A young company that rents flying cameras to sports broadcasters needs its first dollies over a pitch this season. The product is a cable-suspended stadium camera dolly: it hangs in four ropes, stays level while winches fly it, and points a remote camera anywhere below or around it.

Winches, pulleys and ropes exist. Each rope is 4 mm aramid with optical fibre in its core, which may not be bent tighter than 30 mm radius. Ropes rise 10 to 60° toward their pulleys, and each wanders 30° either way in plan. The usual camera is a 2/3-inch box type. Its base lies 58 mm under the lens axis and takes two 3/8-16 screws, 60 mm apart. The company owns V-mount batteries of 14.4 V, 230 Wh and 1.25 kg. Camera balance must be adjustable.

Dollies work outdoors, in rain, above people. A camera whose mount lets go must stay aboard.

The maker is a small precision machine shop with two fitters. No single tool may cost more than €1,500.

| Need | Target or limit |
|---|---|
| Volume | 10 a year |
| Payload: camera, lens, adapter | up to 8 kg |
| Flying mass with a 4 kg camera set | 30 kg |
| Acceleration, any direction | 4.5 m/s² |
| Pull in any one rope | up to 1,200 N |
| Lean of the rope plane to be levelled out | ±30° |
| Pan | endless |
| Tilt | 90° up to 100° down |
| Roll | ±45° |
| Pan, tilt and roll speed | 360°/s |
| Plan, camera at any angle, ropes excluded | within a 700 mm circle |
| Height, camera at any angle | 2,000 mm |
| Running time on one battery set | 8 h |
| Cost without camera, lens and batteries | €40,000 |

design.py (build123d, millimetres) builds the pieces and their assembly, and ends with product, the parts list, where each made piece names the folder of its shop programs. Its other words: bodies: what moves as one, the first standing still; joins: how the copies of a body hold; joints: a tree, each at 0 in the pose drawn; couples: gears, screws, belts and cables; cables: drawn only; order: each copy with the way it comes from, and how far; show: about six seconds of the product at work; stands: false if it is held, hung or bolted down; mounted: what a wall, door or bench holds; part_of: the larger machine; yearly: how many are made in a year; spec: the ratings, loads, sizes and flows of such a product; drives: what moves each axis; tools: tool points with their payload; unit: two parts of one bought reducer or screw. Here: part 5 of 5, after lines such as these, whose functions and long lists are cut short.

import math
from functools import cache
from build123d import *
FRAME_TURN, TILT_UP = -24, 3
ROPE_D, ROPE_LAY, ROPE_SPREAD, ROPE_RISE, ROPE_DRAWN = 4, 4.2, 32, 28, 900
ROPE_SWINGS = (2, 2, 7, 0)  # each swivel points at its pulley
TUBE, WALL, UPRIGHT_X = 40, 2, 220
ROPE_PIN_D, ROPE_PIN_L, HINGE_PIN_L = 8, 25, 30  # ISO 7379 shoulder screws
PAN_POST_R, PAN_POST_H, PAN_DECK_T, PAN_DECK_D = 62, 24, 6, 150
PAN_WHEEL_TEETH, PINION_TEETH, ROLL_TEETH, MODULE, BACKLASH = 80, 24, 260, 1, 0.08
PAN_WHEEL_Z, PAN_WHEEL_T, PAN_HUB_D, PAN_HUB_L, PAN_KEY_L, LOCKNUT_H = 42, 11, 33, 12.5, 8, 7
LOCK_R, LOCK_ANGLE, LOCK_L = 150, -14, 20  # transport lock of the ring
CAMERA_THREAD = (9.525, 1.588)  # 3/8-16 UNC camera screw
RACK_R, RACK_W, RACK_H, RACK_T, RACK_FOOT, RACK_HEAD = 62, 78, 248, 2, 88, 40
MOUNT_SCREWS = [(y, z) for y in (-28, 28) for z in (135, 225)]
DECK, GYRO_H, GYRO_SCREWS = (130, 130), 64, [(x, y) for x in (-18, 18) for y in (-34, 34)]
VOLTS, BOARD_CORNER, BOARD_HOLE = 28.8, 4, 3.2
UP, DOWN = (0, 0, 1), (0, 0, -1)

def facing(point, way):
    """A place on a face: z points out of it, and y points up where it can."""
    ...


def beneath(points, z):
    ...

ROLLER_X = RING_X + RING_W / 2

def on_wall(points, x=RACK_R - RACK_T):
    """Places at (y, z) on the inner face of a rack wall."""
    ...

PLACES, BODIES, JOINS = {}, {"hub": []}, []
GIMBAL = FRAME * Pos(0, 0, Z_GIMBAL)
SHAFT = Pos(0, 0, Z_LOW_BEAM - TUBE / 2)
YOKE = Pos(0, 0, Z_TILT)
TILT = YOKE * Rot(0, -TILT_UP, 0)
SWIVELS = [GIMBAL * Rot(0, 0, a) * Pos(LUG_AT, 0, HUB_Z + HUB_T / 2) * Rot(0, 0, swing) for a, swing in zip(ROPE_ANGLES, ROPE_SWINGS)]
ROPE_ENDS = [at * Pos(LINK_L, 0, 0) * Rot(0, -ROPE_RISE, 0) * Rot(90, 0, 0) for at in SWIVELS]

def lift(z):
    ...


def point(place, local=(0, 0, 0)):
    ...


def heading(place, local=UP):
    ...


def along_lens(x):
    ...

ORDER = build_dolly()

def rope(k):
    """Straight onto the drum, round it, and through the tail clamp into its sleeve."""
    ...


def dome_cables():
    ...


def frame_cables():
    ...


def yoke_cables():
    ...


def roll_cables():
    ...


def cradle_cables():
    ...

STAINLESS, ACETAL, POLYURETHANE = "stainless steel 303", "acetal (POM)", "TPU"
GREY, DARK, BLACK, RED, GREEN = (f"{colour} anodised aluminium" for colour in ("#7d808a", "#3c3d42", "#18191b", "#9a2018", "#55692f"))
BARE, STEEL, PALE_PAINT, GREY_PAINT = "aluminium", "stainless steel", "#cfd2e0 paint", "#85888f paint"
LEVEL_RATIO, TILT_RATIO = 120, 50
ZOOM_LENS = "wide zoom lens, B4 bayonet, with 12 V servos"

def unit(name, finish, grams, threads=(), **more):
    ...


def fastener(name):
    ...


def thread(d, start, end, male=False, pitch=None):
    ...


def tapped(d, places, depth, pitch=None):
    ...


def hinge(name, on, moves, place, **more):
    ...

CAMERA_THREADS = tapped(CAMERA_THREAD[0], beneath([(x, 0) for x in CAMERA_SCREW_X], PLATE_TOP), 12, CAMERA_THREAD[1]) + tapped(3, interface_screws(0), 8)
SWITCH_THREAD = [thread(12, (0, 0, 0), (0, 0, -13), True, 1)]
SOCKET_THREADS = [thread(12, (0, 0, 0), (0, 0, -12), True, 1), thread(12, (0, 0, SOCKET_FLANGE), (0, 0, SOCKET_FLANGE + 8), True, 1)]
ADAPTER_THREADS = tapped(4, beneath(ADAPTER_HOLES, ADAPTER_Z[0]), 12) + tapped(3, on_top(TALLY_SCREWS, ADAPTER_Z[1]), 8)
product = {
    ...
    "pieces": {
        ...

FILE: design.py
        "Battery": unit("V-mount lithium-ion battery 14.4 V 230 Wh 16 A with protection and thermistor", "#2b2d30 plastic", 1250),
        "Battery mount": unit("V-mount battery plate with latch, 16 A", "black plastic", 140, tapped(4, on_wall(MOUNT_SCREWS, RACK_R), 9), material="PA6"),
        "Gyro": unit("fibre-optic gyro inertial unit, 9 to 36 V 5 W, RS-422", BARE, 500, tapped(4, beneath(GYRO_SCREWS, 0), 9)),
        "Fibre converter": unit("fibre converter for video, audio and data, with two stop relay contacts, 9 to 36 V 12 W", BLACK, 700),
        "Fibre socket": unit("fibre-optic bulkhead socket M12 x 1, IP67", STEEL, 12, SOCKET_THREADS),
        "Fibre plug": unit("fibre-optic plug M12 x 1 with boot, IP67", "black plastic", 12, [thread(12, (0, 0, 0), (0, 0, 9), False, 1)]),
        "Brake resistor": unit("wirewound resistor in aluminium case, 3.9 ohm 50 W", BARE, 30),
        "Bridge chip": unit("DRV8962 four half-bridges, 65 V 10 A, cooled from its top", "black plastic", 0.3),
        "Thermal pad": unit("self-adhesive thermal gap pad, 12 W/mK", "grey rubber", 2, material="rubber silicone"),
        "Camera": unit("2/3 inch HD box camera with B4 breech-lock clamp ring, 12 V 18 W", "#4a4c50 paint", 1500, CAMERA_THREADS),
        "Lens": unit(ZOOM_LENS, "black paint", 1650),
        "Front glass": unit(ZOOM_LENS, "clear", 40, material="glass"),
        "Camera adapter": unit("camera signal adapter with supply, 28.8 V to 12 V 60 W", "#b3261c paint", 600, ADAPTER_THREADS),
        "Adapter plug": unit("push-pull plug 12 mm with bend relief", "black plastic", 14),
        "In-line coupler": unit("in-line video coupler on its lead", "black plastic", 8),
        "Rope sleeve": unit("potted end sleeve 8 x 16 for 4 mm aramid rope, with fibre breakout, 2 kN", "blackened steel", 4),
        "Tail cap": unit("sealing cap for a spare fibre tail", "dark grey plastic", 1),
        "Tally lamp": unit("LED tally lamp 12 V 1 W", "light grey plastic", 40),
        "Lens interface": unit("serial lens interface 12 V 1 W", "#c8402c paint", 60),
        "Cradle sensor": unit("MEMS inertial sensor with CAN and its 120 ohm terminator, 9 to 36 V 0.5 W", BLACK, 25),
        "Switch nut": fastener("ISO4035 M12x1"),
        "Main switch": unit("latching push switch 12 mm IP67, 36 V 2 A", "black plastic", 8, SWITCH_THREAD),
        "Stop button": unit("latching stop button, opening, 12 mm IP67, 36 V 2 A", "red plastic", 8, SWITCH_THREAD),
        "Status lamp": {"bought": "LED 5", "finish": "blue plastic"},
        "Small grommet": unit("rubber grommet for a 6 mm hole", "black rubber", 0.2, material="rubber EPDM"),
        "Large grommet": unit("slit five-way sealing grommet for a 20 mm hole", "black rubber", 2, material="rubber EPDM"),
        "Lead grommet": unit("sealing grommet for a 7 mm hole", "black rubber", 0.2, material="rubber EPDM"),
        "Trunnion seal": unit("slit five-way sealing grommet for a 13 mm hole", "black rubber", 1, material="rubber EPDM"),
        "Knee plug": unit("rubber plug for a 17 mm hole", "grey rubber", 1.2, material="rubber EPDM"),
        "Cover seal": unit("self-adhesive sponge rubber strip 2 x 1.5, cut to length", "grey rubber", 0.5, material="rubber EPDM"),
        "Duct bush": unit("flanged cable sleeve for a 16 mm hole, cut to length", "black rubber", 2, material="rubber EPDM"),
        "Drive cap seal": {"bought": "ORING 61x2", "material": "rubber EPDM"},
        "Tilt cap seal": {"bought": "ORING 113x2.5", "material": "rubber EPDM"},
        "Stop post": unit("round spacer 12 x 6.4 x 12", STEEL, 7.7),
        "Stop sleeve": unit("polyurethane spring tube 32 x 11.5, 90 Shore A, cut to length", "black rubber", 10, material=POLYURETHANE),
        "Barrel plug": unit("rubber plug 7 x 4, with head", "black rubber", 0.3, material="rubber EPDM"),
        "Jam nut": fastener("ISO4035 M4"),
        "Grommet": unit("rubber grommet for a 14 mm hole", "black rubber", 1, material="rubber EPDM"),
        "Shaft seal": unit("radial shaft seal 30 x 40 x 5", "black rubber", 4, material="rubber NBR"),
        "Buffer post": unit("round spacer 8 x 4.3 x 10", STEEL, 2.8),
        "Buffer": unit("polyurethane spring tube 28 x 7.5, 90 Shore A, cut to length", "black rubber", 6.9, material=POLYURETHANE),
        "Shaft nut": unit("locknut KM5, M25 x 1.5", "steel", 28, [thread(25, (0, 0, 0), (0, 0, LOCKNUT_H), False, 1.5)]),
        "Key": unit("parallel key DIN 6885 A 4 x 4 x 8", "steel", 1),
        "Dowel": unit("hardened stainless dowel pin ISO 8734 5 x 14", STEEL, 2.1),
        "Long dowel": unit("hardened stainless dowel pin ISO 8734 5 x 40", STEEL, 6.1),
        "Rotor circlip": unit("circlip DIN 471 6 x 0.7", "blackened steel", 0.1, flexible=True),
        "Trunnion circlip": unit("circlip DIN 471 20 x 1.2", "blackened steel", 1.3, flexible=True),
        "Rope pin": unit("shoulder screw ISO 7379 8 x 25, M6", STEEL, 17, [thread(6, (0, 0, -ROPE_PIN_L), (0, 0, -ROPE_PIN_L - 11), True)]),
        "Long rope pin": unit("shoulder screw ISO 7379 8 x 30, M6", STEEL, 19, [thread(6, (0, 0, -HINGE_PIN_L), (0, 0, -HINGE_PIN_L - 11), True)]),
        "Bush": unit("flanged dry bush ISO 3547 8 x 10 x 5.5, PTFE on bronze", "bronze", 2),
        "Lock screw": unit("knurled thumb screw M4 x 20", RED, 7, [thread(4, (0, 0, 0), (0, 0, -LOCK_L), True)]),
        "Keeper screw": unit("flanged button screw ISO 7380-2 M4 x 8", STEEL, 1.4, [thread(4, (0, 0, 0), (0, 0, -8), True)]),
        "Flanged screw M4x16": unit("flanged button screw ISO 7380-2 M4 x 16", STEEL, 2, [thread(4, (0, 0, 0), (0, 0, -16), True)]),
        "Flanged screw M6x25": unit("flanged button screw ISO 7380-2 M6 x 25", STEEL, 6.6, [thread(6, (0, 0, 0), (0, 0, -25), True)]),
        "Washer": fastener("ISO7089 M6"),
        "Large washer": unit("washer DIN 7349 M6", STEEL, 4.6),
        "Lock nut": fastener("ISO7040 M6"),
        "Camera screw": unit("camera screw 3/8-16 x 3/4", STEEL, 17, [thread(CAMERA_THREAD[0], (0, 0, 0), (0, 0, -19), True, CAMERA_THREAD[1])]),
        "Deck post": unit(f"hexagon spacer bolt M4 x {PAN_POST_H}", STEEL, 10, [thread(4, (0, 0, 0), (0, 0, -8), True), *tapped(4, [lift(PAN_POST_H)], 10)]),
        "Standoff": {"bought": "STANDOFF M3x8"},
        "Long standoff": {"bought": "STANDOFF M3x12"},
        "Clinch nut M4": {"bought": "CLINCH M4"},
        "Clinch nut M5": {"bought": "CLINCH M5"},
        "Nylon spacer": unit("nylon spacer 6 x 3.2 x 3", "white plastic", 0.1, material="PA6"),
        "Insert": {"bought": "INSERT M4x6"},
        "Button screw M3x6": fastener("ISO7380 M3x6"),
        "Button screw M3x8": fastener("ISO7380 M3x8"),
        "Button screw M3x12": fastener("ISO7380 M3x12"),
        "Button screw M4x8": fastener("ISO7380 M4x8"),
        "Button screw M4x10": fastener("ISO7380 M4x10"),
        "Button screw M4x20": fastener("ISO7380 M4x20"),
        "Button screw M5x10": fastener("ISO7380 M5x10"),
        "Cap screw M3x8": fastener("ISO4762 M3x8"),
        "Cap screw M3x12": fastener("ISO4762 M3x12"),
        "Cap screw M4x12": fastener("ISO4762 M4x12"),
        "Cap screw M4x20": fastener("ISO4762 M4x20"),
        "Cap screw M4x30": fastener("ISO4762 M4x30"),
        "Cap screw M4x35": fastener("ISO4762 M4x35"),
        "Cap screw M4x55": fastener("ISO4762 M4x55"),
        "Cap screw M4x70": fastener("ISO4762 M4x70"),
        "Cap screw M5x16": fastener("ISO4762 M5x16"),
        "Cap screw M5x60": fastener("ISO4762 M5x60"),
        "Cap screw M6x16": fastener("ISO4762 M6x16"),
        "Cap screw M6x20": fastener("ISO4762 M6x20"),
        "Cap screw M6x25": fastener("ISO4762 M6x25"),
        "Cap screw M6x50": fastener("ISO4762 M6x50"),
        "Set screw M3x4": fastener("ISO4026 M3x4"),
        "Set screw M4x16": fastener("ISO4026 M4x16"),
    },
    "bodies": BODIES,
    "joins": JOINS,  # every screw but those of dome, covers, straps, rope clamps, camera and locks also takes medium thread-locker
    "joints": [
        hinge("level 1", "hub", "cross", GIMBAL * facing((0, 0, 0), (0, -1, 0)), range=[-30, 30]),
        hinge("level 2", "cross", "frame", GIMBAL * facing((0, 0, 0), (1, 0, 0)), range=[-30, 30]),
        hinge("pan", "frame", "yoke", SHAFT * lift(TUBE / 2)),
        hinge("tilt", "yoke", "tilt frame", YOKE * facing((0, 0, 0), (0, -1, 0)), range=[-100 - TILT_UP, 90 - TILT_UP]),
        hinge("roll", "tilt frame", "cradle", along_lens(ROLLER_X), range=[-45, 45]),
        hinge("level rotor", "hub", "level rotor", PLACES["Long rotor shaft"][0]),
        hinge("tilt rotor", "yoke", "tilt rotor", PLACES["Rotor shaft"][0]),
        hinge("pan pinion", "frame", "pan pinion", PLACES["Pan gearmotor"][0]),
        hinge("near roll pinion", "tilt frame", "near roll pinion", PLACES["Roll gearmotor"][0]),
        hinge("far roll pinion", "tilt frame", "far roll pinion", PLACES["Roll gearmotor"][1]),
        *[hinge(f"roller {k}", "tilt frame", f"roller {k}", at) for k, at in enumerate(PLACES["Roller"] + PLACES["Red roller"], 1)],
        # Swivels and terminations have no stops: their ropes turn them, and the range is what the ropes ask
        *[hinge(f"swivel {k}", "hub", f"swivel {k}", at, range=[-30 - swing, 30 - swing], holds_by="load")
          for k, (at, swing) in enumerate(zip(SWIVELS, ROPE_SWINGS), 1)],
        *[hinge(f"termination {k}", f"swivel {k}", f"termination {k}", at, range=[10 - ROPE_RISE, 60 - ROPE_RISE], holds_by="load")
          for k, at in enumerate(ROPE_ENDS, 1)],
    ],
    "couples": [
        {"follows": "level rotor", "drive": "level 1", "ratio": -LEVEL_RATIO, "between": ["Level wave generator-1", "Level flexspline-1"], "unit": True},
        {"follows": "tilt rotor", "drive": "tilt", "ratio": -TILT_RATIO, "between": ["Tilt wave generator-1", "Tilt flexspline-1"], "unit": True},
        {"follows": "pan pinion", "drive": "pan", "ratio": -PAN_WHEEL_TEETH / PINION_TEETH, "between": ["Pinion-1", "Pan wheel-1"]},
        {"follows": "near roll pinion", "drive": "roll", "ratio": -ROLL_TEETH / PINION_TEETH, "between": ["Pinion-2", "Roll gear-1"]},
        {"follows": "far roll pinion", "drive": "roll", "ratio": -ROLL_TEETH / PINION_TEETH, "between": ["Pinion-3", "Roll gear-1"]},
        *[{"follows": f"roller {k}", "drive": "roll", "between": [tyre, "Roll ring-1"], "friction": True}
          for k, tyre in enumerate(("Roller-1", "Roller-2", "Red roller-1", "Red roller-2"), 1)],
    ],
    "drives": [
        # The ropes hold the hub against about 15 Nm for long; the trim keeps the steady load under that, and the rest is for gusts and jolts.
        # 0.5 Nm x 120 x 0.7 is 42; the reducer bears 39 for long, and the board limits the current to 6 A.
        {"joint": "level 1", "by": ["Long stator-1", "Long rotor-1"], "rated": 39, "peak": 50, "speed": 60},
        # Two gearmotors of 0.13 Nm x 196 x 0.72 share the load, 25 Nm each at 4 A; under 4 Nm they pull against each other,
        # which takes up their play. Only one is named
        {"joint": "level 2", "by": ["Level gearmotor-1", "Level motor shaft-1"], "rated": 36, "peak": 50, "speed": 60},
        # 1.9 Nm x 80 / 24
        {"joint": "pan", "by": ["Pan gearmotor-1", "Pan motor shaft-1"], "rated": 6, "peak": 12, "speed": 360},
        # 0.2 and 0.6 Nm x 50 x 0.7
        {"joint": "tilt", "by": ["Stator-1", "Rotor-1"], "rated": 7, "peak": 21, "speed": 360},
        # Two gearmotors of 0.4 Nm x 260 / 24 share the load; under 1 Nm they pull against each other. Only one is named
        {"joint": "roll", "by": ["Roll gearmotor-1", "Roll motor shaft-1"], "rated": 8, "peak": 13, "speed": 360},
    ],
    "tools": [{"on": "Camera plate-1", "at": point(TILT), "payload_kg": 8}],

    # Battery rail: two strings of two 14.4 V packs, 28.8 V 16 A each, through an ideal diode and a 20 A fuse each, then the main switch's transistors.
    # Steady rail, 28.8 V, fused at 4 A: stabiliser board (gyro, status lamp), fibre converter and, through the slip ring, the camera adapter.
    # Drive rail, 28.8 V 28 A: tilt is fused at 10 A, each other drive at 6.3 A. Two stages in series open it, on the stop button or on
    # the fibre converter's relays (ground stop, or link lost). From 35 V a chopper sends what braking feeds back into the brake resistor.
    # Camera rail, 12 V 5 A from the adapter: camera, lens interface with lens servos, tally lamp and cradle sensor.
    # Servo board-1 (pan cover, fed down the left upright): pan gearmotor, its encoder and the pan read head.
    # Servo board-2 (dome): both level gearmotors with their encoders, each on a bridge of its own, one down each upright.
    # Servo board-3 (dome): level 1 stator and encoder board down the right upright, its ring encoder down the left.
    # Servo board-4 (far barrel): tilt stator and encoder board through the yoke, and the tilt ring encoder.
    # Servo board-5 (far barrel): both roll gearmotors with their encoders, each on a bridge of its own, through the far trunnion.
    # Tilt and roll each have two 10 A rings of the slip ring. CAN runs with every supply lead, and is terminated on the power board and in the cradle sensor.
    "cables": [rope(k) for k in range(4)] + dome_cables() + frame_cables() + yoke_cables() + roll_cables() + cradle_cables(),
    "order": ORDER,  # the cables are drawn through each tube before it is closed
    "show": [
        {"move": {"pan": -70, "tilt": -30, "level 1": 10, "level 2": -8}, "seconds": 1.2},
        {"move": {"pan": 60, "tilt": -95, "roll": 25, "level 1": -12, "level 2": 10}, "seconds": 1.6},
        {"move": {"pan": 200, "tilt": 20, "roll": -35, "level 1": 6, "level 2": 14}, "seconds": 1.6},
        {"move": {"pan": 360, "tilt": 0, "roll": 0, "level 1": 0, "level 2": 0}, "seconds": 1.6},
    ],
    "spec": {"grams": 30000, "size": [None, None, 1600], "volts": VOLTS, "watts": 115, "run_hours": 8,  # volts and mean watts are estimates
             "loads": [{"on": "Rope drum-1", "newtons": 1200, "way": heading(ROPE_ENDS[0], (1, 0, 0))},
                       {"on": "Camera plate-1", "newtons": 115, "way": list(DOWN)}]},  # 8 kg, rising at 4.5 m/s2
}
